We need an air-driven six-port sample valve for our process gas chromatographs, about 1,000 a year. The buyers are refineries and gas plants that run their own analysers and pay for every call-out, so a technician must be able to change whatever wears at the oven door, without tools and without touching the tubing. In one position, sample flows through an outside loop to vent while carrier goes to the column. In the other, carrier sweeps the loop into the column and sample goes to vent. It injects every five minutes, day and night, and the wearing parts should last a year. It should switch in about 0.1 s and stay put if the air fails.

It lives in an 80 °C oven with nothing electrical inside. Instrument air at 2.76 bar comes from the existing 5/2 valve outside, and the process gases reach the same pressure. All eight lines are 1/16 inch tube with 10-32 coned nuts and come up from below. The process nuts are 1/4 inch hexagon and get tightened with our 9.5 mm slotted socket. The oven clamp is a ring 10 mm wide for a 38 mm round. Stay within 95 mm long, 60 mm wide and 65 mm high over the air nuts, and under 700 g. There is 60 mm free beyond the front end for service, and hands reach in from above. Anything a hand works must take a 100 N thumb push. The process ports must reach the customer clean.

This is a premium product: a tight valve matters more than a cheap one, but don't waste money. We have turning, milling, sheet metal, welding and assembly in house, and regular suppliers for castings, mouldings, grinding, lapping, heat treatment, springs, seals and electronics.

The designer's answer:

**Six openings and two states**

Each state joins the six lines in three pairs. An injection every five minutes is about 105,000 a year, or 210,000 movements. Gas-tightness, friction and easy replacement of the wearing face therefore decide the design.

A diaphragm valve moves very little, but its diaphragm sits under a bolted clamp, and that means tools. A rotary face valve with a 3 mm pitch has its openings on a 3 mm radius and needs a 60 degree turn, so a straight piston would need a rack and pinion or a crank. A sliding pad takes the piston's motion directly, so I choose that.

The fixed body gets two rows of three 0.8 mm openings, 3 mm apart, with the rows 9 mm apart. The pad has four channels: one along each row, 3 mm between centres, and one across both rows at each end. Moving the pad one pitch, 3 mm, changes all three pairs. At mid-stroke no two openings are joined, so the gases don't mix. The channels are 1.2 mm wide, which leaves 0.2 mm on each side of a 0.8 mm bore and 0.1 mm beside its broken edge. The slider must therefore stop and run within 0.2 mm.

**Pressing the pad down and guiding it**

The pad is carbon-filled PTFE on a lapped 316 face. Two springs give about 90 N each. The pad's land is about 212 mm², so the pressure is 180 / 212 = 0.85 MPa, three times the gas pressure. A 1 mm silicone cushion under a stiff backing plate spreads the load.

The slider needs guides that take the springs' reaction. Flat lips need side play, and 0.2 mm of it would use up the channel's whole margin. I use 45 degree grooves in the body instead. The springs pull the slider up into them, so it centres itself and takes up its own wear. Replaceable PTFE inserts bear in the grooves.

Friction follows. The pad carries 180 N and the sloped guides 180 × √2 = 255 N. At a coefficient of 0.15 that is 65 N, and I allow 27 N for the O-rings: 92 N in all.

**The cylinder**

A spring-return piston would need at least 92 N of spring, and 195 − 92 − 92 leaves 11 N for the air stroke. It would also send the valve home when the air fails. So the cylinder is double-acting, and friction holds it.

The 38 mm clamp sets the barrel. A 30 mm bore leaves a 4 mm wall and gives 707 mm² × 0.276 = 195 N out and 187 N in, twice the friction. The worst moment is the start from the cap. If the landing ring seals, only the 25 mm recess sees air: 491 × 0.276 = 135 N, still 1.5 times the friction. A 25 mm bore with the same landing ring would start with 87 N and could stick.

The piston lands on the cap at one end and on the base at the other, so machined depths set the stroke. It rides on a split PTFE guide ring, and its metal stays 0.25 mm off the bore. The 6 mm rod runs in a pressed bronze sleeve, which also closes the rod seal's gland. Four M2.5 screws hold the cap; pressure over the 34.2 mm gland loads each with about 63 N.

**Letting go without tools**

Two things hold the slider: the rod and the spring load. A thumbscrew on the springs would leave the sealing force to the technician's feel. A cam lever leaves nothing to adjust: with new parts, the springs always return to 10.9 mm.

The first lever draws a locking pin out of the rod. The pin reaches 2.1 mm into a slot and lifts 2.8 mm, so it clears the rod's flat by 0.7 mm, and still by 0.5 mm once the unloaded slider has settled on the body. The slot is 0.5 mm longer across the rod, which lets the slider follow its guides and not the rod. At 195 N the 2.97 mm nose sees 195 / 6.9 = 28 MPa in shear.

The second lever lifts plate, cushion and pad 0.8 mm through a central bar. Shut, its cam stands 0.6 mm clear of its washer, so the springs load only the pad and can follow its wear. The springs are 9.1 mm solid and reach 10 mm at the cam's peak. Their ends must be ground: another 1.4 mm of wire would make them go solid first.

With both levers up, the slider draws off the front in 45 mm. The pad hangs by a spud in an O-ring, to be pulled out by hand, and the spud also stops anyone fitting it face up.

**Eight tubes from below**

All process tubes go to the fixed body and the air tubes to the cap and base, so no line moves. A 10-32 thread is 4.83 mm across and cannot sit on a 3 mm pitch. The four outer ports therefore lean 24 degrees, which spreads the mouths to 7.4 mm along the row. Between the rows, socket and neighbouring nut need 4.75 + 3.67 = 8.4 mm of the 9 mm.

**Making it**

With 700 g to spend I can use 316 for the cap, base, piston, body, slider housing and plate. At 1,000 a year they are turned or milled from bar; castings would still need nearly every face machined. The body's face is ground and lapped, and the ferrule seats are lapped. Pin, bar and levers are 420, because they rub; pin and bar are turned soft, hardened and ground. Pad and inserts are milled PTFE, and the cushion is blanked from sheet. A moulded TPE cover plugs the two middle ports and lies over the outer four for shipping. Screws, O-rings, guide ring, bar bush, coiled pins, washers, nuts and ferrules are bought; the springs are coiled to my sizes.

**Order of assembly**

The rod's O-ring goes into the base and the sleeve behind it. Piston, cap, air fittings and ported body follow. The slider is built apart: bush, springs, plate with bar, locking pin, washers and levers, with the load springs held in a fixture while the pivots go in. Then come guide inserts, cushion and pad. With both levers raised, the slider goes on from the front. In service the oven must first cool until its steel can be held, because at 80 °C it burns a bare finger in under a second; that makes the visit longer. The carrier flows until then, to guard the column; after that air, carrier and sample are shut off and let down.

**Check against the brief**

- Flow paths: met, three pairs at each end of the stroke.
- Force: met on the friction estimate, 135 N at worst against 92 N. The friction needs measuring hot.
- Switching in 0.1 s: to be tested with the real air line. It needs 30 mm/s, and more once the time to fill the cap's 5 cm³ recess with air is worked out.
- Stays put without air: met by friction, 65 N at pad and guides against the whole valve's weight of 5.6 N. If the air fails at mid-stroke, no two lines are joined, and the carrier stops too. That can harm the column and stays open: the air supply needs a reservoir that finishes the stroke, or the buyer must name another guard.
- 80 °C: the pad grows about 0.13 mm more than its pocket and has 0.15 mm of play. Tolerances can use up the last 0.02 mm, so limits for pad and pocket must be worked out for the PTFE grade. Nothing inside is electrical. Hot leakage is to be tested.
- A year's wear: to be tested, over 210,000 × 3 mm = 630 m. The cam's 0.6 mm has to cover the wear of the pad and of the guide inserts together, and the inserts carry about twice the pad's pressure.
- Size: met with the levers shut: 82.5 of 95 mm long with the rod out, 50 of 60 mm wide, 56.5 of 65 mm high. During service the raised unloading lever brings the height to about 71 mm, and to 73 mm on its way up. The locking lever reaches about 69 mm on its way up. Both are over the limit: the buyer has to say whether the open oven has room, or both levers must get shorter.
- Mass: met on an estimate of 570 g against 700 g.
- Clamp: met, with 11.8 mm of clear 38 mm barrel between screw heads and step for the 10 mm ring.
- Service: met without tools for the pad and the guide inserts by swapping the whole slider, using 45 mm of the 60 mm. Pulling out the pad alone is to be tested: with the slider off and its unloading lever shut again, only 1 mm of the pad stands out of its pocket. Missed for the cylinder's seals and guide ring: they need a hexagon key, the clamp off the barrel and the cap's air tube undone, and the rod's O-ring also needs its pressed sleeve drawn out. I see no cheap cure, so before release the buyer has to say whether these parts may be changed in a workshop, with tools and with both air tubes undone.
- 100 N thumb: met with the levers shut, when both handles land on the roof. The unloading lever's cam rises 0.6 mm from under its pivot towards the handle. At the full 0.6 mm of wear the handle lands after 6.1 degrees, with the cam's front edge 0.7 + 4.7 × sin 6.1° = 1.2 mm below the pivot and the washer 1.9 − 0.6 = 1.3 mm below it. With a rise of only 0.25 mm the cam would touch first after about 0.3 mm of wear, and the push would start to unload the pad. As it is, the tip overhangs the roof by 2.3 mm, and a push there takes only 100 × 2.3 / 17.7 = 13 N off the springs' load. Raised levers pushed further back are to be tested. The unloading lever can then pull its pivot with about 100 × 20 / 3.03 = 660 N, either fork can bear on its stem and bend it, and the roof is only 0.8 mm thick where the washer's seat overlaps the spring holes. Before release the stresses in stems and roof must be worked out; if they are too high, the housing needs a stop behind each lever.
- Tube access: met with the slotted socket. Along the row, with process nuts as long as the air nuts, a neighbour's corner stays 5.8 mm from the socket's axis, which needs 4.75 mm. An open spanner has no room at the middle two ports.
- Clean ports: met against dust. The cover plugs the middle two. It is 24.6 mm long and the far edges of the outer four lie 11.2 mm from its middle, so it reaches 24.6 / 2 − 11.2 = 1.1 mm past them. At 22.6 mm it would reach only 0.1 mm, which a moulding's tolerance can use up. Oil and lapping paste must be washed out first, a step that the order of assembly still lacks.
- Cost: not costed. Lapping eight small seats and the faces of body and pad is the price of a tight valve.

design.py (build123d, millimetres) builds the pieces and their assembly, and ends with product, the parts list, where each made piece names the folder of its shop programs. Its other words: bodies: what moves as one, the first standing still; joins: how the copies of a body hold; joints: a tree, each at 0 in the pose drawn; after: joints that move first; holds_by: the pair that keeps a setting, or hand, or load; flexible: thin and springy; stops: copies that meet at the end of a range; followers: pushed along until they touch; springs: their two ends; order: each copy with the way it comes from, and how far; show: about six seconds of the product at work; stands: false if it is held, hung or bolted down; mounted: what a wall, door or bench holds; comes_out: pulls right out; part_of: the larger machine; yearly: how many are made in a year; spec: the ratings, loads, sizes and flows of such a product; aside: pushed off its place meanwhile; drives: what moves each axis; tools: tool points with their payload.

FILE: design.py
"""Air-driven six-port slider valve for a process gas chromatograph.

X runs along the cylinder, from the cap to the free end. Heights named *_z are taken from the cylinder's axis.
"""

from math import cos, radians, sin, sqrt, tan

from build123d import *


stroke = 3  # one pitch of the face openings
air_bar = 2.76  # 40 psig
edge = 0.3  # edge break
lead_in = 0.5  # chamfer where one piece enters another
drill_point = 118

# Threads and their holes
unf_d, unf_pitch, unf_drill = 4.83, 0.794, 4  # 10-32 UNF
unf_run_out = 1.3  # drilled beyond the thread
m25_d, m25_pitch, m25_drill, m25_clear = 2.5, 0.45, 2.05, 2.9
m3_d, m3_pitch, m3_drill, m3_clear = 3, 0.5, 2.5, 3.4
tap_run_out = 1.3

# 10-32 coned ports for 1/16 inch tube, with nut and ferrule: the six process ports and the two air ports
cone_d, cone_angle, pilot_d = 3.4, 40, 1.65
port_face_d = 5.8  # spot face
port_depth, pilot_l = 6.3, 2  # tap drill and pilot of the process ports
air_port_depth, air_pilot_l, air_d = 6.8, 1, 1.4  # tap drill, pilot and passage of the air ports

# Cylinder cap
cap_d, cap_l = 50, 9.7
seam = 0.2  # chamfer on each side of the joint
bore_d = 30  # H8
spigot_d, spigot_l = bore_d - 0.04, 3.8
recess_d, cap_wall = 25, 3.2
bolt_circle, bolt_count, bolt_start = 44, 4, 45
bolt_l, bolt_thread = 8, 5.5  # M2.5
key_d, key_l, key_z, key_out = 2.5, 6, 21, 1.6  # dowel that clocks the cap
key_hole_d, key_hole_depth = 2.6, 2
ream_stock, ream_run_out = 0.2, 0.6  # reamed blind holes are drilled so much smaller and deeper
dowel_grip = 0.02  # its hole is so much under the dowel's size
cap_port_x, cap_port_sunk = cap_l / 2, 1.5  # air port

# Piston and rod
piston_d, piston_l = bore_d - 0.5, 8.2  # its metal stays clear of the bore
band_w, band_groove_d, band_play, band_slit = 2.5, 26.9, 0.06, 1  # split PTFE guide ring in an ISO 10766 groove
boss_d, boss_l = 12, 0.4  # lands on the bottom of the bore
piston_ring = (26, 2)  # bore and cord
groove_d, groove_w = 26.7, 2.7
rod_size, rod_play = 6, 0.04
rod_d = rod_size - rod_play
rod_flats, rod_nose, flats_l = 4.6, 2.8, 7.4  # across the flats, beyond the cross hole, length of the flats
flats_r = 4.76  # the flats run out in a ramp, which passes the rod's O-ring without cutting it
rod_float = 0.5  # the locking pin's hole is a slot, so much longer across the rod: the slider centres itself on its guides
seal_lead, seal_angle = 1.2, 20  # lead-in for the O-rings

# Base
base_l, flange_t, barrel_d, flange_fillet = 34, 3.7, 38, 0.5
step_x, step_z = 18, 10.8
ledge_x, face_z = 22.4, 1.2  # the ledge is level with the sealing face
bore_l = spigot_l + piston_l + boss_l + stroke
cap_ring, cap_gland_d, cap_gland_l = (31, 1.5), 34.2, 1.15
sleeve_d, sleeve_l, sleeve_grip = 10, 4, 0.04  # bronze, which grows with the base in the oven
sleeve_bore = rod_size + sleeve_grip  # pressing closes it by nearly the grip
rod_ring, rod_gland_d, rod_gland_l = (6, 1.5), 8.4, 2
rod_hole_d = 6.4
base_port_x = 22.9  # air port
duct_d, duct_z = 2, -7  # from that port to the rod side of the piston
seat_l, seat_play, seat_z, seat_r = 8.5, 0.04, -8, 4.2  # its walls centre the valve body's tail, which slides out under the rod
fix_y = 6  # screws of the valve body
screw_back, screw_l, screw_thread = 3.7, 8, 5.6  # from the base's end, M3

# Air fittings: tube nuts, each of which presses a ferrule into its cone and onto the tube
hex_af, hex_h, fitting_l = 7, 3.7, 9.8
fitting_nose_d, fitting_nose_l = 3.8, 1.3  # the nut's thread ends 1.7 pitches short of the tap's tip
ferrule_bore, ferrule_tip_d, ferrule_back = 1.6, 1.9, 1.5

# Slider housing, from its rear face
housing_gap = 2.3  # to the base, with the rod drawn in
housing_l, housing_w, top_z, bottom_z, roof_chamfer = 43.2, 26.5, 17.9, -4.3, 7.5
notch_l, ceiling_z = 10.4, 1.6
end_chamfer = 0.4
lock_x, pad_x = 4.5, 25.1
lip_y, lip_z, channel_y = 7.2, -2.4, 10.8
lip_lead = 1  # chamfer on the lips' leading ends
peg_d, peg_pitch, peg_z = 3.2, 19.2, -0.7
tunnel_w, tunnel_r, tunnel_z, tunnel_gap = 8.6, 2.5, 2.8, 0.25  # over the rod
pocket_z = 10.2
spring_x, spring_hole_d, spring_top_z = 6.8, 7.4, 16.7
plunger_size, plunger_bore_z = 5, 11
stem_size, stem_play, stem_hole_d = 3, 0.05, 3.1
bush_d, bush_l, bush_grip = 4.5, 6, 0.04  # PTFE-lined ISO 3547 bush round the retracting bar
washer_d, washer_bore, washer_t, washer_seat_d, washer_sunk = 8, 3.2, 0.5, 8.1, 0.4  # under the cams

# Valve body, from the shoulder that meets the base
body_l, body_w, body_z = 33.4, 19, -12
belly_h, belly_angle = 2.5, 30  # lower chamfers
head_x, land_h = 1.3, 0.6
neck_y, neck_z = 6.9, -4.5  # floor and lower side of the 45 degree guide grooves; unloaded, the lips land there and spare the sealing face
mouth_l, mouth_flare, face_lead = 2.5, 0.5, 0.4  # lead-ins at the free end, for the lips and the pad
tail_l, tail_r = seat_l - 0.3, seat_r
rib_w, rib_back, rib_r, rib_z = 5, 6, 2.5, -rod_flats / 2 - 0.15  # keeps the rod's cross hole upright
row_y, opening_d, opening_edge, passage_l = 4.5, 0.8, 0.1, 1.9  # two rows of three openings, square to the face, their edges broken
port_lean = 24  # the outer ports fan out: a slotted socket of 9.5 goes over each of six 1/4 inch nuts
port_names = ("sample", "loop in", "carrier", "vent", "loop out", "column")

# Guide inserts
insert_h, insert_lead, insert_relief = 3.4, 3, 0.5  # height, and the lead-in at each end
peg_grip, peg_edge = 0.1, 0.15  # the pegs are one with their insert, and the valve body keeps them in

# Pad, cushion and backing plate
pocket_l, pocket_w = 22.6, 13.6
pad_t, pad_play = 2, 0.15  # the oven's heat takes up the play
channel_w, channel_depth = 1.2, 0.5  # as wide as the smallest cutter
spud_d, spud_l = 4, 2.7  # on the pad's back: it holds pad and cushion to the plate, and keeps the pad from going in face up
pad_ring, pad_gland_d, pad_gland_l = (spud_d, 1), 5.6, 1.2  # O-ring that grips the spud, hot or cold, and lets the pad settle flat
cushion_t, plate_t, plate_play = 1, 4.8, 0.3
spring_seat_d, spring_seat_depth = 7.2, 3.2
bar_head_d, bar_head_t, bar_seat_d, bar_grip, head_hole_d, head_hole_l = 4.2, 0.8, 3.2, 0.03, 4.4, 2.8
load_spring = dict(wire=1.4, outer=7, active_coils=4.5, free_length=13)  # ends ground, solid at 9.1, lifted to 10; about 90 N each

# Locking pin
nose_l, plunger_l, pin_play = 2.3, 3.8, 0.03
pin_gap = 0.2  # over the rod: the pin hangs on its lever, so its spring holds the lever shut and puts no side load on the rod
lock_spring = dict(wire=0.6, outer=4.6, active_coils=7, free_length=13.5)  # about 8 N, 3 N at the lever's tip

# Cam levers, from their pivots
lever_w, lever_edge, cove_r = 6.4, 0.2, 2.8
fork_w, fork_end, fork_r = 3.3, 1.5, 0.76
pivot_d, pivot_l, pivot_bore = 1.5, 6, 0.9
eye_d, eye_top = 1.6, 1.7  # in the locking pin; the bar's eye grips its pivot, so that the unloading lever stays where it is put
pivot_z = 19.9
lock_tilt, lock_slack = 9, 4.6  # the locking lever lies tip down on its sole, and its tip can be pressed this much further
lock_cam = dict(length=14.2, top=4.4, under=1.2, toe=(2.3, -1.56), sole=(-1.2, -2.11), heel=(-5.3, -1.56), lean=15, heel_r=0.8, fork=2.8)
unload_slack = 8  # pressed shut, the unloading lever lands with its handle on the roof's end, and its cam stays clear, even with worn parts
unload_cam = dict(length=20, top=4, under=0.5, toe=(4.7, -0.7), sole=(0, -1.3), heel=(-3.15, -1.3), lean=15, heel_r=1.2, fork=2.4)

# Port cover
cover_l, cover_w, cover_t, cover_r, cover_draft = 24.6, 18.1, 0.9, 3.7, 2
tab_pitch, tab_root, tab_tip, tab_h = 8.6, 5, 3.5, 2
stud_d, stud_l, stud_wall, stud_fillet, stud_taper = unf_drill + 0.3, 6.6, 0.9, 0.3, 0.1  # soft, squeezed into the bore of the thread

# Worked out from the sizes above
piston_x = cap_l + spigot_l
housing_x = cap_l + ledge_x + housing_gap
body_x = cap_l + base_l
port_x = housing_x + pad_x + stroke / 2 - body_x
rod_eye_x = housing_x + lock_x - piston_x
rod_l = rod_eye_x + rod_nose
tunnel_l = lock_x + rod_nose + tunnel_gap
slope_y = body_w / 2 - (face_z - land_h)  # the guide faces lie on y = slope_y + z
belly_w = belly_h * tan(radians(belly_angle))
insert_l, insert_w = 2 * (pad_x - notch_l - lip_lead), channel_y - lip_y
cone_l = (cone_d - pilot_d) / 2 / tan(radians(cone_angle / 2))
cone_step = (unf_drill - cone_d) / 2 / tan(radians(drill_point / 2))  # the cone starts in the point of the tap drill
port_l = port_depth + cone_step + cone_l + pilot_l
seat_w = body_w + seat_play
piston_land = (piston_l - band_w - groove_w) / 3
groove_x = band_w + 2 * piston_land
peg_l = housing_w / 2 - channel_y
peg_xs = [pad_x + side * peg_pitch / 2 for side in (-1, 1)]
spring_xs = [pad_x + side * spring_x for side in (-1, 1)]
plate_z = face_z + pad_t + cushion_t
load_spring_z = plate_z + plate_t - spring_seat_depth
pin_z = rod_flats / 2 + pin_gap
bar_z = plate_z + head_hole_l - bar_head_t
lock_spring_z = pin_z + plunger_l
load_spring["fitted_length"] = round(spring_top_z - load_spring_z, 2)
lock_spring["fitted_length"] = round(spring_top_z - lock_spring_z, 2)
bolt_places = [(bolt_circle / 2 * cos(a), bolt_circle / 2 * sin(a)) for a in (radians(bolt_start + k * 360 / bolt_count) for k in range(bolt_count))]
cap_cone_z, base_cone_z = (z + air_port_depth + cone_step for z in (cap_port_sunk - cap_d / 2, -barrel_d / 2))
cap_fitting_z, base_fitting_z = (z - ferrule_back - fitting_l for z in (cap_cone_z, base_cone_z))
axis_height = hex_h - cap_fitting_z

UP, DOWN = (Align.CENTER, Align.CENTER, Align.MIN), (Align.CENTER, Align.CENTER, Align.MAX)


def point_l(d):
    """Length of a drill's point."""
    return d / 2 / tan(radians(drill_point / 2))


def facing(origin, into):
    """A place on a face; its z axis points into the metal."""
    return Plane(origin, z_dir=into).location


def drilled(*steps):
    """The room that a hole takes, along +z. Steps are (diameter, depth), widest first; (diameter, depth, True) ends in a drill point."""
    outline = [(0, -1), (steps[0][0] / 2, -1)]
    for (d, depth, *pointed), (next_d, *_) in zip(steps, [*steps[1:], (0,)]):
        outline += [(d / 2, depth), (next_d / 2, depth + (point_l(d - next_d) if pointed else 0))]
    with BuildPart(mode=Mode.PRIVATE) as hole:
        with BuildSketch(Plane.XZ):
            Polygon(*outline, align=None)
        revolve(axis=Axis.Z)
    return hole.part


def mouth(d):
    """The lead-in that a spot drill leaves on a hole."""
    return d + 2 * edge, 0, True


def tapped(d, drill, depth):
    return drilled(mouth(d), (d, depth), (drill, depth + tap_run_out, True))


def reamed(d, depth):
    """A blind hole that grips a dowel."""
    return drilled(mouth(d), (d - dowel_grip, depth), (d - ream_stock, depth + ream_run_out, True))


def coned_port(depth, pilot):
    """The room that a 10-32 coned port takes, along +z from its mouth: thread, run-out, the ferrule's seat and the tube's pilot."""
    seat, thread_l = depth + cone_step, depth - unf_run_out
    with BuildPart(mode=Mode.PRIVATE) as port:
        with BuildSketch(Plane.XZ):
            Polygon((0, -1), (unf_d / 2 + edge, -1), (unf_d / 2 + edge, 0), (unf_d / 2, point_l(2 * edge)), (unf_d / 2, thread_l), (unf_drill / 2, thread_l),
                    (unf_drill / 2, depth), (cone_d / 2, seat), (pilot_d / 2, seat + cone_l), (pilot_d / 2, seat + cone_l + pilot),
                    (0, seat + cone_l + pilot), align=None)
        revolve(axis=Axis.Z)
    return port.part


def air_port(passage):
    return coned_port(air_port_depth, air_pilot_l) + drilled((air_d, passage, True))


def port_axes():
    """For each process port: the floor of its pilot, straight under its opening, and the way from there to its mouth."""
    return [(Vector(port_x + k * stroke, side * row_y, face_z - passage_l), Vector(sin(radians(k * port_lean)), 0, -cos(radians(k * port_lean))))
            for side in (-1, 1) for k in (-1, 0, 1)]


def make_cap():
    r, spigot_r, end = cap_d / 2, spigot_d / 2, cap_l + spigot_l
    with BuildPart() as cap:
        with BuildSketch():
            Polygon((0, 0), (cap_wall, 0), (cap_wall, recess_d / 2), (end, recess_d / 2), (end, spigot_r - lead_in), (end - lead_in, spigot_r),
                    (cap_l, spigot_r), (cap_l, r - seam), (cap_l - seam, r), (lead_in, r), (0, r - lead_in), align=None)
        revolve(axis=Axis.X)
        with Locations(*[facing((cap_l, y, z), (-1, 0, 0)) for y, z in bolt_places]):
            add(tapped(m25_d, m25_drill, bolt_thread), mode=Mode.SUBTRACT)
        with Locations(facing((cap_l, 0, key_z), (-1, 0, 0))):
            add(reamed(key_d, key_l - key_out), mode=Mode.SUBTRACT)
        with Locations(facing((cap_port_x, 0, cap_port_sunk - r), (0, 0, 1))):
            Cylinder(port_face_d / 2, cap_port_sunk, align=DOWN, mode=Mode.SUBTRACT)
            add(air_port(r - cap_port_sunk - recess_d / 2 + edge), mode=Mode.SUBTRACT)
    return cap.part


def base_bores():
    """The inside of the base as (x, radius), from the joint face to the rod's way out."""
    r, sleeve_end = bore_d / 2, bore_l + sleeve_l
    return [(0, cap_gland_d / 2), (cap_gland_l, cap_gland_d / 2), (cap_gland_l, r + seal_lead * tan(radians(seal_angle))), (cap_gland_l + seal_lead, r),
            (bore_l, r), (bore_l, sleeve_d / 2 + edge), (bore_l + edge, sleeve_d / 2), (sleeve_end, sleeve_d / 2),
            (sleeve_end, rod_gland_d / 2 + edge), (sleeve_end + edge, rod_gland_d / 2), (sleeve_end + rod_gland_l, rod_gland_d / 2),
            (sleeve_end + rod_gland_l, rod_hole_d / 2), (base_l, rod_hole_d / 2)]


def make_base():
    r, barrel_r = cap_d / 2, barrel_d / 2
    with BuildPart() as base:
        with BuildSketch() as section:
            Polygon(*base_bores(), (base_l, barrel_r - edge), (base_l - edge, barrel_r), (flange_t, barrel_r), (flange_t, r - edge),
                    (flange_t - edge, r), (seam, r), (0, r - seam), align=None)
            fillet(section.vertices().sort_by_distance((flange_t, barrel_r, 0))[0], flange_fillet)
        revolve(axis=Axis.X)
        with BuildSketch(Plane.XZ):  # the two steps
            Polygon((step_x, r), (step_x, step_z), (ledge_x, step_z), (ledge_x, face_z), (base_l, face_z), (base_l, r), align=None)
        extrude(amount=r, both=True, mode=Mode.SUBTRACT)
        with BuildSketch(Plane.XY.offset(seat_z)):  # seat for the valve body's tail
            with Locations((base_l, 0)):
                RectangleRounded(2 * seat_l, seat_w, seat_r)
        extrude(amount=face_z - seat_z, mode=Mode.SUBTRACT)
        with Locations(*[facing((base_l - screw_back, y, seat_z), (0, 0, -1)) for y in (-fix_y, fix_y)]):
            add(tapped(m3_d, m3_drill, screw_thread), mode=Mode.SUBTRACT)
        with BuildSketch(Plane.YZ):  # flange holes
            with Locations(*bolt_places):
                Circle(m25_clear / 2)
        extrude(amount=flange_t, mode=Mode.SUBTRACT)
        with Locations(facing((0, 0, key_z), (1, 0, 0))):
            add(drilled(mouth(key_hole_d), (key_hole_d, key_hole_depth, True)), mode=Mode.SUBTRACT)
        with Locations(facing((bore_l, 0, duct_z), (1, 0, 0))):
            add(drilled((duct_d, base_port_x + air_d / 2 - bore_l, True)), mode=Mode.SUBTRACT)
        with Locations(facing((base_port_x, 0, -barrel_r), (0, 0, 1))):
            add(air_port(barrel_r + duct_z), mode=Mode.SUBTRACT)
    return base.part


def make_piston():
    r, rod_r = piston_d / 2, rod_d / 2
    with BuildPart() as piston:
        with BuildSketch():
            Polygon((0, 0), (rod_l, 0), (rod_l, rod_r - seal_lead * tan(radians(seal_angle))), (rod_l - seal_lead, rod_r), (piston_l + boss_l, rod_r),
                    (piston_l + boss_l, boss_d / 2), (piston_l, boss_d / 2), (piston_l, r - edge), (piston_l - edge, r), (edge, r), (0, r - edge), align=None)
            for x, width, d in ((piston_land, band_w, band_groove_d), (groove_x, groove_w, groove_d)):  # grooves for guide ring and O-ring
                with Locations((x, d / 2)):
                    Rectangle(width, r, align=(Align.MIN, Align.MIN), mode=Mode.SUBTRACT)
        revolve(axis=Axis.X)
        with BuildSketch(Plane.XZ):  # two flats
            with Locations(*[(rod_l, side * (rod_flats / 2 + flats_r)) for side in (-1, 1)]):
                SlotCenterToCenter(2 * flats_l, 2 * flats_r)
        extrude(amount=rod_size, both=True, mode=Mode.SUBTRACT)
        for z, lead in ((-rod_r, 0), (rod_flats / 2 - edge, 0), (rod_flats / 2, edge)):  # the locking pin's slot, with its lead-in
            with BuildSketch(Plane.XY.offset(z)):
                with Locations((rod_eye_x, 0)):
                    SlotCenterToCenter(rod_float, stem_size + 2 * lead, rotation=90)
        loft(ruled=True, mode=Mode.SUBTRACT)
    return piston.part


def make_guide_ring():
    with BuildPart() as ring:
        with BuildSketch():
            Circle((bore_d - band_play) / 2)
            Circle(band_groove_d / 2, mode=Mode.SUBTRACT)
            Rectangle(band_slit, bore_d, align=(Align.CENTER, Align.MIN), mode=Mode.SUBTRACT)
        extrude(amount=band_w - 2 * band_play)
    return ring.part


def make_rod_sleeve():
    r, bore_r = (sleeve_d + sleeve_grip) / 2, sleeve_bore / 2
    with BuildPart() as sleeve:
        with BuildSketch(Plane.XZ):
            Polygon((bore_r + edge, 0), (r, 0), (r, sleeve_l - lead_in), (r - lead_in, sleeve_l), (bore_r, sleeve_l), (bore_r, edge), align=None)
        revolve(axis=Axis.Z)
    return sleeve.part


def groove_section():
    """(y, z) of a guide groove, carried on into the air."""
    out = body_w / 2 + 2 * mouth_flare
    return [(out, neck_z), (neck_y, neck_z), (neck_y, neck_y - slope_y), (out, out - slope_y)]


def make_valve_body():
    half = body_w / 2
    with BuildPart() as body:
        with BuildSketch(Plane.YZ):  # ported block
            Polygon((0, body_z), (half - belly_w, body_z), (half, body_z + belly_h), (half, neck_z), (0, neck_z), align=None)
            mirror(about=Plane.YZ)
        extrude(amount=body_l)
        with BuildSketch(Plane.YZ.offset(head_x)):  # head with the sealing face and the sloped guides
            Polygon((0, neck_z), (neck_y, neck_z), (neck_y, neck_y - slope_y), (half, face_z - land_h), (half, face_z), (0, face_z), align=None)
            mirror(about=Plane.YZ)
        extrude(amount=body_l - head_x)
        chamfer(body.edges().group_by(Axis.X)[-1].sort_by(Axis.Z)[-1], face_lead)
        for side in (-1, 1):  # the grooves' mouths flare
            for x, flare in ((body_l - mouth_l, 0), (body_l, mouth_flare)):
                with BuildSketch(Plane.YZ.offset(x)):
                    Polygon(*[(side * (y - flare), z) for y, z in groove_section()], align=None)
            loft(ruled=True, mode=Mode.SUBTRACT)
        with BuildSketch(Plane.XY.offset(seat_z)) as tail:
            with Locations((-tail_l, 0)):
                Rectangle(tail_l, body_w, align=(Align.MIN, Align.CENTER))
            fillet(tail.vertices().group_by(Axis.X)[0], tail_r)
        extrude(amount=neck_z - seat_z)
        with BuildSketch(Plane.XY.offset(neck_z)):  # rib under the rod
            with Locations((-rib_back, 0)):
                Rectangle(rib_back + head_x, rib_w, align=(Align.MIN, Align.CENTER))
            with Locations((head_x, 0)):
                Rectangle(rib_r, rib_w + 2 * rib_r, align=(Align.MAX, Align.CENTER))
            with Locations(*[(head_x - rib_r, side * (rib_w / 2 + rib_r)) for side in (-1, 1)]):
                Circle(rib_r, mode=Mode.SUBTRACT)
        extrude(amount=rib_z - neck_z)
        with Locations(*[(-screw_back, y, neck_z) for y in (-fix_y, fix_y)]):
            Hole(m3_clear / 2, neck_z - seat_z)
        with Locations(*[facing(floor + way * port_l, -way) for floor, way in port_axes()]):
            Cylinder(port_face_d / 2, port_face_d, align=DOWN, mode=Mode.SUBTRACT)
            add(coned_port(port_depth, pilot_l), mode=Mode.SUBTRACT)
        with Locations(*[(floor.X, floor.Y, face_z) for floor, _ in port_axes()]):  # passages
            CounterSinkHole(opening_d / 2, opening_d / 2 + opening_edge, passage_l + lead_in, 90)
    return body.part


def make_housing():
    half = housing_w / 2
    with BuildPart() as housing:
        with BuildSketch(Plane.YZ) as section:
            with Locations((0, bottom_z)):
                Rectangle(housing_w, top_z - bottom_z, align=(Align.CENTER, Align.MIN))
            chamfer(section.vertices().group_by(Axis.Y)[-1], roof_chamfer)
        extrude(amount=housing_l)
        chamfer(housing.edges().group_by(Axis.X)[-1].filter_by_position(Axis.Z, bottom_z + 1, top_z), end_chamfer)
        with Locations((0, 0, ceiling_z)):  # notch over the base's ledge
            Box(notch_l, housing_w, ceiling_z - bottom_z, align=(Align.MIN, Align.CENTER, Align.MAX), mode=Mode.SUBTRACT)
        with BuildSketch(Plane.YZ):  # channel with its two lips
            Polygon((0, bottom_z), (lip_y, bottom_z), (lip_y, lip_z), (channel_y, lip_z), (channel_y, ceiling_z), (0, ceiling_z), align=None)
            mirror(about=Plane.YZ)
        extrude(amount=housing_l, mode=Mode.SUBTRACT)
        with BuildSketch(Plane.XY.offset(bottom_z)):  # lead-ins on the lips, sideways and underneath
            Polygon((notch_l, 0), (notch_l + lip_lead, 0), (notch_l + lip_lead, lip_y), (notch_l, lip_y + lip_lead), align=None)
            mirror(about=Plane.XZ)
        extrude(amount=lip_z - bottom_z, mode=Mode.SUBTRACT)
        with BuildSketch(Plane.XZ):
            Polygon((notch_l, bottom_z), (notch_l + lead_in, bottom_z), (notch_l, bottom_z + lead_in), align=None)
        extrude(amount=half, both=True, mode=Mode.SUBTRACT)
        with BuildSketch(Plane.XY.offset(ceiling_z)):  # tunnel for the rod
            RectangleRounded(2 * tunnel_l, tunnel_w, tunnel_r)
        extrude(amount=tunnel_z - ceiling_z, mode=Mode.SUBTRACT)
        with BuildSketch(Plane.XY.offset(ceiling_z)):  # pocket for pad, cushion and plate
            with Locations((pad_x, 0)):
                SlotOverall(pocket_l, pocket_w)
        extrude(amount=pocket_z - ceiling_z, mode=Mode.SUBTRACT)
        with Locations(*[(x, 0, pocket_z) for x in spring_xs]):
            Cylinder(spring_hole_d / 2, spring_top_z - pocket_z, align=UP, mode=Mode.SUBTRACT)
        with Locations((lock_x, 0, tunnel_z)):
            add(drilled(mouth(plunger_size), (plunger_size, plunger_bore_z - tunnel_z), (plunger_size - ream_stock, spring_top_z - tunnel_z), (stem_hole_d, top_z)), mode=Mode.SUBTRACT)
        with Locations((pad_x, 0, pocket_z)):
            Cylinder(bush_d / 2, top_z - pocket_z, align=UP, mode=Mode.SUBTRACT)
        with Locations((lock_x, 0, top_z - washer_sunk), (pad_x, 0, top_z - washer_sunk)):
            Cylinder(washer_seat_d / 2, washer_sunk, align=UP, mode=Mode.SUBTRACT)
        with BuildSketch(Plane.XZ):  # peg holes
            with Locations(*[(x, peg_z) for x in peg_xs]):
                Circle(peg_d / 2)
        extrude(amount=half, both=True, mode=Mode.SUBTRACT)
    return housing.part


def insert_section(relief=0.0):
    """(y, z) from the corner that sits in the housing; the sloped side bears on the valve body."""
    toe_h, top_w = lip_y - slope_y - lip_z - relief, channel_y - slope_y - lip_z - insert_h - relief
    return [(0, 0), (0, insert_h), (-top_w, insert_h), (-insert_w, toe_h), (-insert_w, 0)]


def make_guide_insert():
    with BuildPart() as insert:
        for x, relief in ((-insert_l / 2, insert_relief), (insert_lead - insert_l / 2, 0), (insert_l / 2 - insert_lead, 0), (insert_l / 2, insert_relief)):
            with BuildSketch(Plane.YZ.offset(x)):
                Polygon(*insert_section(relief), align=None)
        loft(ruled=True)
        with BuildSketch(Plane.XZ):  # pegs
            with Locations(*[(x - pad_x, peg_z - lip_z) for x in peg_xs]):
                Circle((peg_d + peg_grip) / 2)
        extrude(amount=-peg_l)
        chamfer(insert.edges().group_by(Axis.Y)[-1], peg_edge)
    return insert.part


def pad_channels():
    """Centre lines: one channel along each row, a pitch long, and one across the rows at each end."""
    return [((-stroke / 2, y), (stroke / 2, y)) for y in (-row_y, row_y)] + [((x, -row_y), (x, row_y)) for x in (-1.5 * stroke, 1.5 * stroke)]


def make_slide_pad():
    with BuildPart() as pad:
        with BuildSketch():
            SlotOverall(pocket_l - pad_play, pocket_w - pad_play)
        extrude(amount=pad_t)
        chamfer(pad.edges().group_by(Axis.Z)[0] + pad.edges().group_by(Axis.Z)[-1], edge)
        with BuildSketch():
            for start, end in pad_channels():
                SlotCenterPoint((Vector(start) + Vector(end)) / 2, end, channel_w)
        extrude(amount=channel_depth, mode=Mode.SUBTRACT)
        with Locations((0, 0, pad_t)):
            Cylinder(spud_d / 2, spud_l, align=UP)
        chamfer(pad.edges().group_by(Axis.Z)[-1], edge)
    return pad.part


def make_cushion():
    with BuildPart() as cushion:
        with BuildSketch():
            SlotOverall(pocket_l - 2 * plate_play, pocket_w - 2 * plate_play)
            Circle(head_hole_d / 2, mode=Mode.SUBTRACT)
        extrude(amount=cushion_t)
    return cushion.part


def make_backing_plate():
    with BuildPart() as plate:
        with BuildSketch():
            SlotOverall(pocket_l - plate_play, pocket_w - plate_play)
        extrude(amount=plate_t)
        chamfer(plate.edges().group_by(Axis.Z)[0], edge)
        with Locations(*[(x, 0, plate_t - spring_seat_depth) for x in (-spring_x, spring_x)]):
            Cylinder(spring_seat_d / 2, spring_seat_depth, align=UP, mode=Mode.SUBTRACT)
        add(drilled(mouth(pad_gland_d), (pad_gland_d, pad_gland_l), (head_hole_d, head_hole_l), (bar_seat_d, plate_t)), mode=Mode.SUBTRACT)
    return plate.part


def bar_outline():
    """(radius, z) from the head to the eye."""
    seat_r, r = (bar_seat_d + bar_grip) / 2, (stem_size - stem_play) / 2
    seat_top, top = plate_z + plate_t - bar_z, pivot_z + eye_top - bar_z
    return [(bar_head_d / 2, 0), (bar_head_d / 2, bar_head_t), (seat_r, bar_head_t), (seat_r, seat_top - edge), (r, seat_top), (r, top - edge), (r - edge, top)]


def make_retracting_bar():
    with BuildPart() as bar:
        with BuildSketch(Plane.XZ):
            Polygon((0, 0), *bar_outline(), (0, bar_outline()[-1][1]), align=None)
        revolve(axis=Axis.Z)
        with Locations((0, 0, pivot_z - bar_z)):
            Cylinder(pivot_d / 2, stem_size, rotation=(90, 0, 0), mode=Mode.SUBTRACT)
    return bar.part


def pin_outline():
    """(radius, z) from the nose to the eye; z = 0 is the shoulder over the rod."""
    nose_r, r, stem_r, top = (stem_size - pin_play) / 2, (plunger_size - pin_play) / 2, (stem_size - stem_play) / 2, pivot_z + eye_top - pin_z
    return [(nose_r - edge, -nose_l), (nose_r, edge - nose_l), (nose_r, 0), (r, 0), (r, plunger_l - edge), (r - edge, plunger_l),
            (stem_r, plunger_l), (stem_r, top - edge), (stem_r - edge, top)]


def make_locking_pin():
    with BuildPart() as pin:
        with BuildSketch(Plane.XZ):
            Polygon((0, -nose_l), *pin_outline(), (0, pin_outline()[-1][1]), align=None)
        revolve(axis=Axis.Z)
        with Locations((0, 0, pivot_z - pin_z)):
            Cylinder(eye_d / 2, stem_size, rotation=(90, 0, 0), mode=Mode.SUBTRACT)
    return pin.part


def lever_outline(cam):
    """The side of a lever in (x, z). Raised, it stands past centre on its leaning back."""
    (toe_x, toe_z), (heel_x, heel_z), under, top = cam["toe"], cam["heel"], cam["under"], cam["top"]
    cove_end = (toe_x + sqrt(cove_r ** 2 - (cove_r - under + toe_z) ** 2), under)
    with BuildSketch(mode=Mode.PRIVATE) as side:
        with BuildLine():
            Polyline(cove_end, (cam["length"], under), (cam["length"], top),
                     (heel_x + (top - heel_z) * tan(radians(cam["lean"])), top), cam["heel"], cam["sole"], cam["toe"])
            RadiusArc(cam["toe"], cove_end, cove_r)
        make_face()
        fillet(side.vertices().sort_by(Axis.X)[0], cam["heel_r"])
        fillet(side.vertices().group_by(Axis.X)[-1] + side.vertices().group_by(Axis.Y)[-1].sort_by(Axis.X)[:1], lead_in)
    return side.sketch


def make_lever(cam):
    with BuildPart() as lever:
        extrude(Plane.XZ * lever_outline(cam), amount=lever_w / 2, both=True)
        chamfer(lever.edges().group_by(Axis.Y)[0] + lever.edges().group_by(Axis.Y)[-1], lever_edge)
        with BuildSketch(Plane.XY.offset(cam["fork"])):  # fork for the stem
            SlotCenterPoint((cam["heel"][0], 0), (fork_end, 0), fork_w)
        fork = extrude(amount=-lever_w, mode=Mode.PRIVATE)
        with BuildPart(mode=Mode.SUBTRACT) as room:
            add(fork)
            fillet(room.edges().group_by(Axis.Z)[-1], fork_r)
        Cylinder(pivot_d / 2, lever_w, rotation=(90, 0, 0), mode=Mode.SUBTRACT)
    return lever.part


def make_locking_lever():
    return make_lever(lock_cam)


def make_unloading_lever():
    return make_lever(unload_cam)


def make_spring(spring):
    with BuildPart() as coil:
        with BuildSketch():
            Circle(spring["outer"] / 2)
            Circle(spring["outer"] / 2 - spring["wire"], mode=Mode.SUBTRACT)
        extrude(amount=spring["fitted_length"])
    return coil.part


def make_load_spring():
    return make_spring(load_spring)


def make_locking_spring():
    return make_spring(lock_spring)


def cover_tabs(thickness):
    """The four tabs that lie on the valve body's chamfers, so thick across Y."""
    foot, lean = body_w / 2 - belly_w, tab_h * tan(radians(belly_angle))
    with BuildPart(mode=Mode.PRIVATE) as tabs:
        for x in (-tab_pitch / 2, tab_pitch / 2):
            with BuildSketch():
                with Locations((x, foot)):
                    Rectangle(tab_root, thickness, align=(Align.CENTER, Align.MIN))
            with BuildSketch(Plane.XY.offset(tab_h)):
                with Locations((x, foot + lean)):
                    Rectangle(tab_tip, thickness, align=(Align.CENTER, Align.MIN))
            loft()
        mirror(about=Plane.XZ)
    return tabs.part


tab_t = cover_w / 2 - (body_w / 2 - belly_w)


def make_port_cover():
    with BuildPart() as cover:
        with BuildSketch():
            RectangleRounded(cover_l, cover_w, cover_r)
        extrude(amount=-cover_t, taper=cover_draft)
        add(cover_tabs(tab_t))
        with Locations((0, -row_y), (0, row_y)):  # hollow studs that plug the two middle ports
            Cone(stud_d / 2, (stud_d - stud_taper) / 2, stud_l, align=UP)
        fillet([e for e in cover.edges().filter_by_position(Axis.Z, -0.01, 0.01) if e.is_closed], stud_fillet)
        chamfer(cover.edges().group_by(Axis.Z)[-1], lead_in)
        with Locations((0, -row_y, -cover_t), (0, row_y, -cover_t)):
            Cone(stud_d / 2 - stud_wall, stud_d / 2 - stud_wall - stud_taper, cover_t + stud_l - stud_wall, align=UP, mode=Mode.SUBTRACT)
        fillet(cover.edges(Select.LAST).group_by(Axis.Z)[-1], stud_fillet)
    return cover.part


def make_air_fitting():
    r, nose_r, bore_r = unf_d / 2, fitting_nose_d / 2, pilot_d / 2
    corner_r, thread_l = hex_af / 2 / cos(radians(30)), fitting_l - fitting_nose_l
    with BuildPart() as fitting:
        with BuildSketch(Plane.XZ):
            Polygon((bore_r + edge, -hex_h), (hex_af / 2, -hex_h), (corner_r, edge - hex_h), (corner_r, -edge), (hex_af / 2, 0), (r, 0),
                    (r, thread_l - edge), (nose_r, thread_l), (nose_r, fitting_l), (bore_r, fitting_l), (bore_r, edge - hex_h), align=None)
        revolve(axis=Axis.Z)
        with BuildSketch():
            RegularPolygon(hex_af / 2, 6, major_radius=False)
        extrude(amount=2 * fitting_l, both=True, mode=Mode.INTERSECT)
    return fitting.part


def make_air_ferrule():
    """z = 0 is the wide end of its cone."""
    tip = (cone_d - ferrule_tip_d) / 2 / tan(radians(cone_angle / 2))
    with BuildPart() as ferrule:
        with BuildSketch(Plane.XZ):
            Polygon((ferrule_bore / 2, -ferrule_back), (cone_d / 2, -ferrule_back), (cone_d / 2, 0), (ferrule_tip_d / 2, tip), (ferrule_bore / 2, tip), align=None)
        revolve(axis=Axis.Z)
    return ferrule.part


def make_socket_screw(d, length, head_d, key):
    """ISO 4762."""
    with BuildPart() as screw:
        Cylinder(head_d / 2, d, align=UP)
        Cylinder(d / 2, length, align=(Align.CENTER, Align.CENTER, Align.MAX))
        chamfer(screw.edges().filter_by(GeomType.CIRCLE).sort_by(Axis.Z)[-1], d / 10)
        chamfer(screw.edges().filter_by(GeomType.CIRCLE).sort_by(Axis.Z)[0], d / 10)
        with BuildSketch(Plane.XY.offset(d)):
            RegularPolygon(key / 2, 6, major_radius=False)
        extrude(amount=-0.55 * d, mode=Mode.SUBTRACT)
    return screw.part


def make_dowel(d, length):
    """ISO 2338."""
    with BuildPart() as dowel:
        Cylinder(d / 2, length, align=UP)
        chamfer(dowel.edges().filter_by(GeomType.CIRCLE), d / 10)
    return dowel.part


def make_ring(outer, bore, length):
    with BuildPart() as ring:
        Cylinder(outer / 2, length, align=UP)
        Hole(bore / 2)
    return ring.part


def make_bar_bush():
    with BuildPart() as bush:
        Cylinder((bush_d + bush_grip) / 2, bush_l, align=UP)
        chamfer(bush.edges().group_by(Axis.Z)[0], edge)
        Hole(stem_size / 2)
    return bush.part


def make_o_ring(bore, cord):
    with BuildPart() as ring:
        Torus((bore + cord) / 2, cord / 2)
    return ring.part


def at(x, y=0.0, z=0.0):
    """A point of the product, from the back of the cap and the cylinder's axis."""
    return [round(x, 3), round(y, 3), round(z + axis_height, 3)]

ALONG_X = (0, 90, 0)
lock_at, pad_at, ports_at = housing_x + lock_x, housing_x + pad_x, body_x + port_x

if __name__ == "__main__":
    flange_screw, body_screw = make_socket_screw(m25_d, bolt_l, 4.5, 2), make_socket_screw(m3_d, screw_l, 5.5, 2.5)
    fitting, ferrule, spring = make_air_fitting(), make_air_ferrule(), make_load_spring()
    insert, washer, pivot = make_guide_insert(), make_ring(washer_d, washer_bore, washer_t), make_ring(pivot_d, pivot_bore, pivot_l)
    assembly = Compound(children=[
        Location(at(cap_l)) * make_base(),  # Base-1
        Location(at(0)) * make_cap(),  # Cap-1
        Location(at(cap_l + key_out - key_l, 0, key_z), ALONG_X) * make_dowel(key_d, key_l),  # Cap dowel-1
        Location(at(cap_l + cap_gland_l / 2), ALONG_X) * make_o_ring(*cap_ring),  # Cap O-ring-1
        *[Location(at(cap_l + flange_t, y, z), ALONG_X) * flange_screw for y, z in bolt_places],  # Flange screw
        Location(at(cap_port_x, 0, cap_fitting_z), (0, 0, 10)) * fitting,  # Air fitting-1
        Location(at(cap_l + base_port_x, 0, base_fitting_z), (0, 0, -15)) * fitting,  # Air fitting-2
        Location(at(cap_port_x, 0, cap_cone_z)) * ferrule,  # Air ferrule-1
        Location(at(cap_l + base_port_x, 0, base_cone_z)) * ferrule,  # Air ferrule-2
        Location(at(cap_l + bore_l), ALONG_X) * make_rod_sleeve(),  # Rod sleeve-1
        Location(at(cap_l + bore_l + sleeve_l + rod_gland_l / 2), ALONG_X) * make_o_ring(*rod_ring),  # Rod O-ring-1
        Location(at(piston_x)) * make_piston(),  # Piston-1
        Location(at(piston_x + groove_x + groove_w / 2), ALONG_X) * make_o_ring(*piston_ring),  # Piston O-ring-1
        Location(at(piston_x + piston_land + band_play), ALONG_X) * make_guide_ring(),  # Guide ring-1
        Location(at(body_x)) * make_valve_body(),  # Valve body-1
        *[Location(at(body_x - screw_back, y, neck_z)) * body_screw for y in (-fix_y, fix_y)],  # Body screw
        Location(at(ports_at, 0, body_z)) * make_port_cover(),  # Port cover-1
        Location(at(housing_x)) * make_housing(),  # Housing-1
        Location(at(pad_at, 0, top_z - washer_sunk - bush_l)) * make_bar_bush(),  # Bar bush-1
        Location(at(pad_at, -channel_y, lip_z), (0, 0, 180)) * insert,  # Guide insert-1
        Location(at(pad_at, channel_y, lip_z)) * insert,  # Guide insert-2
        Location(at(pad_at, 0, face_z)) * make_slide_pad(),  # Slide pad-1
        Location(at(pad_at, 0, face_z + pad_t)) * make_cushion(),  # Cushion-1
        Location(at(pad_at, 0, plate_z)) * make_backing_plate(),  # Backing plate-1
        Location(at(pad_at, 0, plate_z + pad_gland_l / 2)) * make_o_ring(*pad_ring),  # Pad O-ring-1
        Location(at(pad_at, 0, bar_z)) * make_retracting_bar(),  # Retracting bar-1
        *[Location(at(housing_x + x, 0, load_spring_z)) * spring for x in spring_xs],  # Load spring
        Location(at(lock_at, 0, pin_z)) * make_locking_pin(),  # Locking pin-1
        Location(at(lock_at, 0, lock_spring_z)) * make_locking_spring(),  # Locking spring-1
        *[Location(at(x, 0, top_z - washer_sunk)) * washer for x in (lock_at, pad_at)],  # Wear washer
        Location(at(lock_at, 0, pivot_z), (0, lock_tilt, 0)) * make_locking_lever(),  # Locking lever-1
        Location(at(pad_at, 0, pivot_z)) * make_unloading_lever(),  # Unloading lever-1
        *[Location(at(x, pivot_l / 2, pivot_z), (90, 0, 0)) * pivot for x in (lock_at, pad_at)],  # Lever pivot
    ])


def made(folder, material, finish):
    return {"folder": folder, "material": material, "finish": finish}


def gas_way(inlet, outlet, open_at):
    """A passage through the pad that is open at one end of the stroke and shut at the other."""
    inside = {name: floor + way * (port_l - port_depth - 1) for name, (floor, way) in zip(port_names, port_axes())}
    ends = [at(body_x + p.X, p.Y, p.Z) for p in (inside[inlet], inside[outlet])]
    return {"of": "gas", "bar": air_bar, "in": ends[0], "out": ends[1], "open": {"stroke": open_at}, "shut": {"stroke": stroke - open_at}, "bore": channel_depth}


SS316, SS303, SS420, SATIN, DARK = "stainless steel 316", "stainless steel 303", "stainless steel 420", "stainless steel", "#33383c plastic"
SPRING_WIRE, BRONZE = "stainless spring steel 301", "phosphor bronze"
PTFE = "PTFE"  # a dark, carbon-filled grade
lock_swing, unload_swing = lock_tilt + 90 + lock_cam["lean"], 90 + unload_cam["lean"]
plate_copies = ["Backing plate-1", "Retracting bar-1", "Pad O-ring-1", "Cushion-1", "Slide pad-1"]

product = {
    "name": "Air-driven six-port slider valve for a process gas chromatograph",
    "yearly": 1000,
    "pieces": {
        "Base": made("base", SS316, SATIN),
        "Cap": made("cap", SS316, SATIN),
        "Piston": made("piston", SS316, SATIN),
        "Rod sleeve": made("rod_sleeve", BRONZE, "bronze"),
        "Valve body": made("valve_body", SS316, SATIN),  # its sealing face is ground, then lapped flat to 0.6 micron and polished
        "Port cover": made("port_cover", "TPE", "#c9c21e plastic"),  # for shipping; it comes off before the tubes go on
        "Housing": made("housing", SS316, SATIN),
        "Guide insert": made("guide_insert", PTFE, DARK),
        "Slide pad": made("slide_pad", PTFE, DARK),  # its face is lapped too
        "Cushion": made("cushion", "silicone", "#b5482f rubber"),
        "Backing plate": made("backing_plate", SS316, SATIN),
        "Retracting bar": made("retracting_bar", SS420, SATIN),
        "Load spring": made("load_spring", SPRING_WIRE, SATIN),
        "Locking pin": made("locking_pin", SS420, SATIN),
        "Locking spring": made("locking_spring", SPRING_WIRE, SATIN),
        "Locking lever": made("locking_lever", SS420, SATIN),
        "Unloading lever": made("unloading_lever", SS420, SATIN),
        "Cap dowel": {"bought": "ISO2338 2.5x6", "material": SS303, "finish": SATIN},
        "Flange screw": {"bought": "ISO4762 M2.5x8", "material": SS316, "finish": SATIN},
        "Body screw": {"bought": "ISO4762 M3x8", "material": SS316, "finish": SATIN},
        "Wear washer": {"bought": "hardened shim washer 3.2 x 8 x 0.5", "material": SS420, "finish": SATIN, "grams": 0.16},
        "Cap O-ring": {"bought": "ORING 31x1.5", "material": "rubber FKM"},
        "Rod O-ring": {"bought": "ORING 6x1.5", "material": "rubber FKM"},
        "Piston O-ring": {"bought": "ORING 26x2", "material": "rubber FKM"},
        "Pad O-ring": {"bought": "ORING 4x1", "material": "rubber FKM"},
        "Guide ring": {"bought": "split piston guide ring 30 x 26.9 x 2.5, filled PTFE", "material": PTFE, "finish": DARK, "grams": 0.7, "flexible": True},
        "Bar bush": {"bought": "wrapped bush ISO 3547 3 x 4.5 x 6, bronze with PTFE lining", "material": BRONZE, "finish": "bronze", "grams": 0.4},
        "Lever pivot": {"bought": "coiled spring pin ISO 8750 1.5 x 6", "material": SS420, "finish": "blackened steel", "grams": 0.05},
        "Air ferrule": {"bought": "ferrule for 1/16 inch tube, for a 10-32 coned port", "material": SS316, "finish": SATIN, "grams": 0.13},
        "Air fitting": {"bought": "male tube nut 10-32 for 1/16 inch tube, hexagon 7", "material": SS316, "finish": SATIN, "grams": 2.4,
                        "threads": [{"male": True, "d": unf_d, "pitch": unf_pitch, "from": [0, 0, 0], "to": [0, 0, fitting_l - fitting_nose_l]}]},
    },
    "bodies": {
        "frame": ["Base-1"],
        "cover": ["Port cover-1"],
        "piston": ["Piston-1", "Piston O-ring-1", "Guide ring-1"],
        "slider": ["Housing-1", "Guide insert-1", "Guide insert-2", "Bar bush-1",
                   "Load spring-1", "Load spring-2", "Locking spring-1", "Wear washer-1", "Wear washer-2"],
        "pin": ["Locking pin-1"],
        "locking lever": ["Locking lever-1", "Lever pivot-1"],
        "plate": plate_copies,
        "unloading lever": ["Unloading lever-1", "Lever pivot-2"],
    },
    "joins": [
        ["Cap dowel-1", "Cap-1", "press"], ["Rod sleeve-1", "Base-1", "press"], ["Bar bush-1", "Housing-1", "press"],
        ["Guide insert-1", "Housing-1", "press"], ["Guide insert-2", "Housing-1", "press"],
        ["Retracting bar-1", "Backing plate-1", "press"],
        ["Pad O-ring-1", "Backing plate-1", "press"], ["Slide pad-1", "Pad O-ring-1", "press"],
        ["Lever pivot-1", "Locking lever-1", "press"], ["Lever pivot-2", "Unloading lever-1", "press"],
    ],
    "joints": [
        {"name": "stroke", "type": "slide", "on": "frame", "moves": "piston", "at": at(cap_l + bore_l), "axis": [1, 0, 0], "range": [0, stroke]},
        {"name": "draw off", "type": "slide", "on": "piston", "moves": "slider", "at": at(pad_at), "axis": [1, 0, 0], "range": [0, 45], "comes_out": True,
         "after": {"unlock": lock_swing, "unload": unload_swing}, "holds_by": ["Locking pin-1", "Piston-1"]},
        {"name": "uncover", "type": "slide", "on": "frame", "moves": "cover", "at": at(ports_at, 0, body_z), "axis": [0, 0, -1], "range": [0, 10], "comes_out": True,
         "holds_by": ["Port cover-1", "Valve body-1"]},
        # The round locking pin can also swivel with its lever, against the friction of its spring; that turn does no work
        {"name": "pin lift", "type": "slide", "on": "slider", "moves": "pin", "at": at(lock_at, 0, lock_spring_z), "axis": [0, 0, 1], "range": [0, 3.4]},
        {"name": "unlock", "type": "hinge", "on": "pin", "moves": "locking lever", "at": at(lock_at, 0, pivot_z), "axis": [0, -1, 0], "range": [-lock_slack, lock_swing],
         "holds_by": ["Locking lever-1", "Wear washer-1"]},
        # With the slider drawn off, or the pad worn, the plate also sinks up to 0.6 until its cam lands
        {"name": "plate lift", "type": "slide", "on": "slider", "moves": "plate", "at": at(pad_at, 0, pocket_z), "axis": [0, 0, 1], "range": [0, 1]},
        {"name": "unload", "type": "hinge", "on": "plate", "moves": "unloading lever", "at": at(pad_at, 0, pivot_z), "axis": [0, -1, 0], "range": [-unload_slack, unload_swing],
         "holds_by": ["Lever pivot-2", "Retracting bar-1"]},
    ],
    "stops": [
        {"joint": "stroke", "at": 0, "between": ["Piston-1", "Cap-1"]},
        {"joint": "stroke", "at": stroke, "between": ["Piston-1", "Base-1"]},
        {"joint": "unlock", "at": -lock_slack, "between": ["Locking lever-1", "Housing-1"]},
        {"joint": "unload", "at": -unload_slack, "between": ["Unloading lever-1", "Housing-1"]},
    ],
    "followers": [
        {"joint": "pin lift", "between": ["Locking lever-1", "Wear washer-1"], "toward": -1},
        {"joint": "plate lift", "between": ["Unloading lever-1", "Wear washer-2"], "toward": -1},
    ],
    "springs": [
        *[{"copy": f"Load spring-{k + 1}", "from": ["slider", at(housing_x + x, 0, spring_top_z)], "to": ["plate", at(housing_x + x, 0, load_spring_z)]}
          for k, x in enumerate(spring_xs)],
        {"copy": "Locking spring-1", "from": ["slider", at(lock_at, 0, spring_top_z)], "to": ["pin", at(lock_at, 0, lock_spring_z)]},
    ],
    # No cable, board or sensor: instrument air at 2.76 bar comes from the analyser's 5/2 solenoid valve.
    # At the cap's fitting it drives the rod out with 195 N; at the barrel's it draws the rod in with 187 N.
    "drives": [{"joint": "stroke", "by": ["Base-1", "Piston-1"], "rated": 187, "peak": 195, "speed": 30}],
    "tools": [{"on": "Slide pad-1", "at": at(pad_at, 0, face_z), "payload_kg": 0}],  # it carries nothing, and works against friction
    # The six screws go in with a high-temperature thread locker. Oven-proof PFPE grease goes on both cams, their washers and pivots and the locking pin,
    # and a trace of it on the cylinder's O-rings and the sleeve; pad, sealing face and process ports stay dry.
    "order": [
        {"group": "piston", "steps": [{"put": ["Piston-1"]}, {"put": ["Piston O-ring-1"], "from": [1, 0, 0], "travel": 30},
                                      {"put": ["Guide ring-1"], "from": [-1, 0, 0], "travel": 10}]},
        {"group": "cap", "steps": [{"put": ["Cap-1"]}, {"put": ["Cap dowel-1"], "from": [1, 0, 0], "travel": 12}]},
        {"group": "actuator", "steps": [
            {"put": ["Base-1"]},
            {"put": ["Rod O-ring-1"], "from": [-1, 0, 0], "travel": 25},
            {"put": ["Rod sleeve-1"], "from": [-1, 0, 0], "travel": 25},
            {"put": ["@piston"], "from": [-1, 0, 0], "travel": 40},
            {"put": ["Cap O-ring-1"], "from": [-1, 0, 0], "travel": 10},
            {"put": ["@cap"], "from": [-1, 0, 0], "travel": 15},
            {"put": [f"Flange screw-{k + 1}" for k in range(bolt_count)], "from": [1, 0, 0], "travel": 40},
            {"put": ["Air ferrule-1", "Air ferrule-2"], "from": [0, 0, -1], "travel": 15},
            {"put": ["Air fitting-1", "Air fitting-2"], "from": [0, 0, -1], "travel": 15},
            {"put": ["Valve body-1"], "from": [1, 0, 0], "travel": 15},
            {"put": ["Body screw-1", "Body screw-2"], "from": [0, 0, 1], "travel": 35},
        ]},
        {"group": "plate", "steps": [{"put": ["Backing plate-1"]}, {"put": ["Retracting bar-1"], "from": [0, 0, -1], "travel": 20},
                                     {"put": ["Pad O-ring-1"], "from": [0, 0, -1], "travel": 5}]},
        {"put": ["Housing-1"]},
        {"put": ["Bar bush-1"], "from": [0, 0, 1], "travel": 10},
        {"put": ["Load spring-1", "Load spring-2", "Locking spring-1"], "from": [0, 0, -1], "travel": 25},
        {"put": ["@plate"], "from": [0, 0, -1], "travel": 30},
        {"put": ["Locking pin-1"], "from": [0, 0, -1], "travel": 30},
        {"put": ["Wear washer-1", "Wear washer-2"], "from": [0, 0, 1], "travel": 8},
        {"put": ["Locking lever-1", "Unloading lever-1"], "from": [0, 0, 1], "travel": 10},
        {"put": ["Lever pivot-1", "Lever pivot-2"], "from": [0, -1, 0], "travel": 20},
        {"put": ["Guide insert-1"], "path": [[0, 8, 0], [0, 0, -10]]},
        {"put": ["Guide insert-2"], "path": [[0, -8, 0], [0, 0, -10]]},
        {"put": ["Cushion-1"], "from": [0, 0, -1], "travel": 12},
        {"put": ["Slide pad-1"], "from": [0, 0, -1], "travel": 12},
        # Both levers are raised while the slider goes onto the valve body, which draws the pad up into its pocket.
        {"put": ["@actuator"], "from": [-1, 0, 0], "travel": 50,
         "aside": {**{copy: [0, 0, 2.8] for copy in ("Locking pin-1", "Locking lever-1", "Lever pivot-1")},
                   **{copy: [0, 0, 0.8] for copy in (*plate_copies, "Unloading lever-1", "Lever pivot-2")}}},
        {"put": ["Port cover-1"], "from": [0, 0, -1], "travel": 10},
    ],
    "show": [
        *[{"move": {"stroke": end}, "seconds": 0.5} for end in (stroke, 0, stroke, 0)],
        {"move": {"unlock": lock_swing}, "seconds": 0.7}, {"move": {"unload": unload_swing}, "seconds": 0.7},
        {"move": {"draw off": 40}, "seconds": 0.8}, {"move": {"draw off": 0}, "seconds": 0.8},
        {"move": {"unload": 0}, "seconds": 0.6}, {"move": {"unlock": 0}, "seconds": 0.6},
    ],
    "stands": False,
    "mounted": ["Base-1"],  # in a clamp round the barrel, which belongs to the oven
    "part_of": "process gas chromatograph",
    "spec": {
        "grams": 570,
        "work": [{"drive": "stroke", "by": "fluid", "out": "stroke", "travel": stroke, "newtons": 92, "rated": 187}],
        "loads": [{"in": "Base-1", "bar": air_bar}, {"in": "Cap-1", "bar": air_bar},
                  {"joint": "unlock", "newtons": 100}, {"joint": "unload", "newtons": 100}],  # a thumb's full force
        "flows": [
            {"of": "air", "bar": air_bar, "in": at(cap_port_x, 0, cap_fitting_z), "out": at(cap_l), "bore": 1.2},
            {"of": "air", "bar": air_bar, "in": at(cap_l + base_port_x, 0, base_fitting_z), "out": at(cap_l + bore_l - stroke / 2, 0, -duct_z), "bore": 1.2},
            # Rod in: the sample fills the loop, and the carrier goes straight to the column.
            gas_way("sample", "loop in", 0), gas_way("loop out", "vent", 0), gas_way("carrier", "column", 0),
            # Rod out: the carrier sweeps the loop into the column, and the sample goes straight to the vent.
            gas_way("carrier", "loop in", stroke), gas_way("loop out", "column", stroke), gas_way("sample", "vent", stroke),
        ],
    },
}
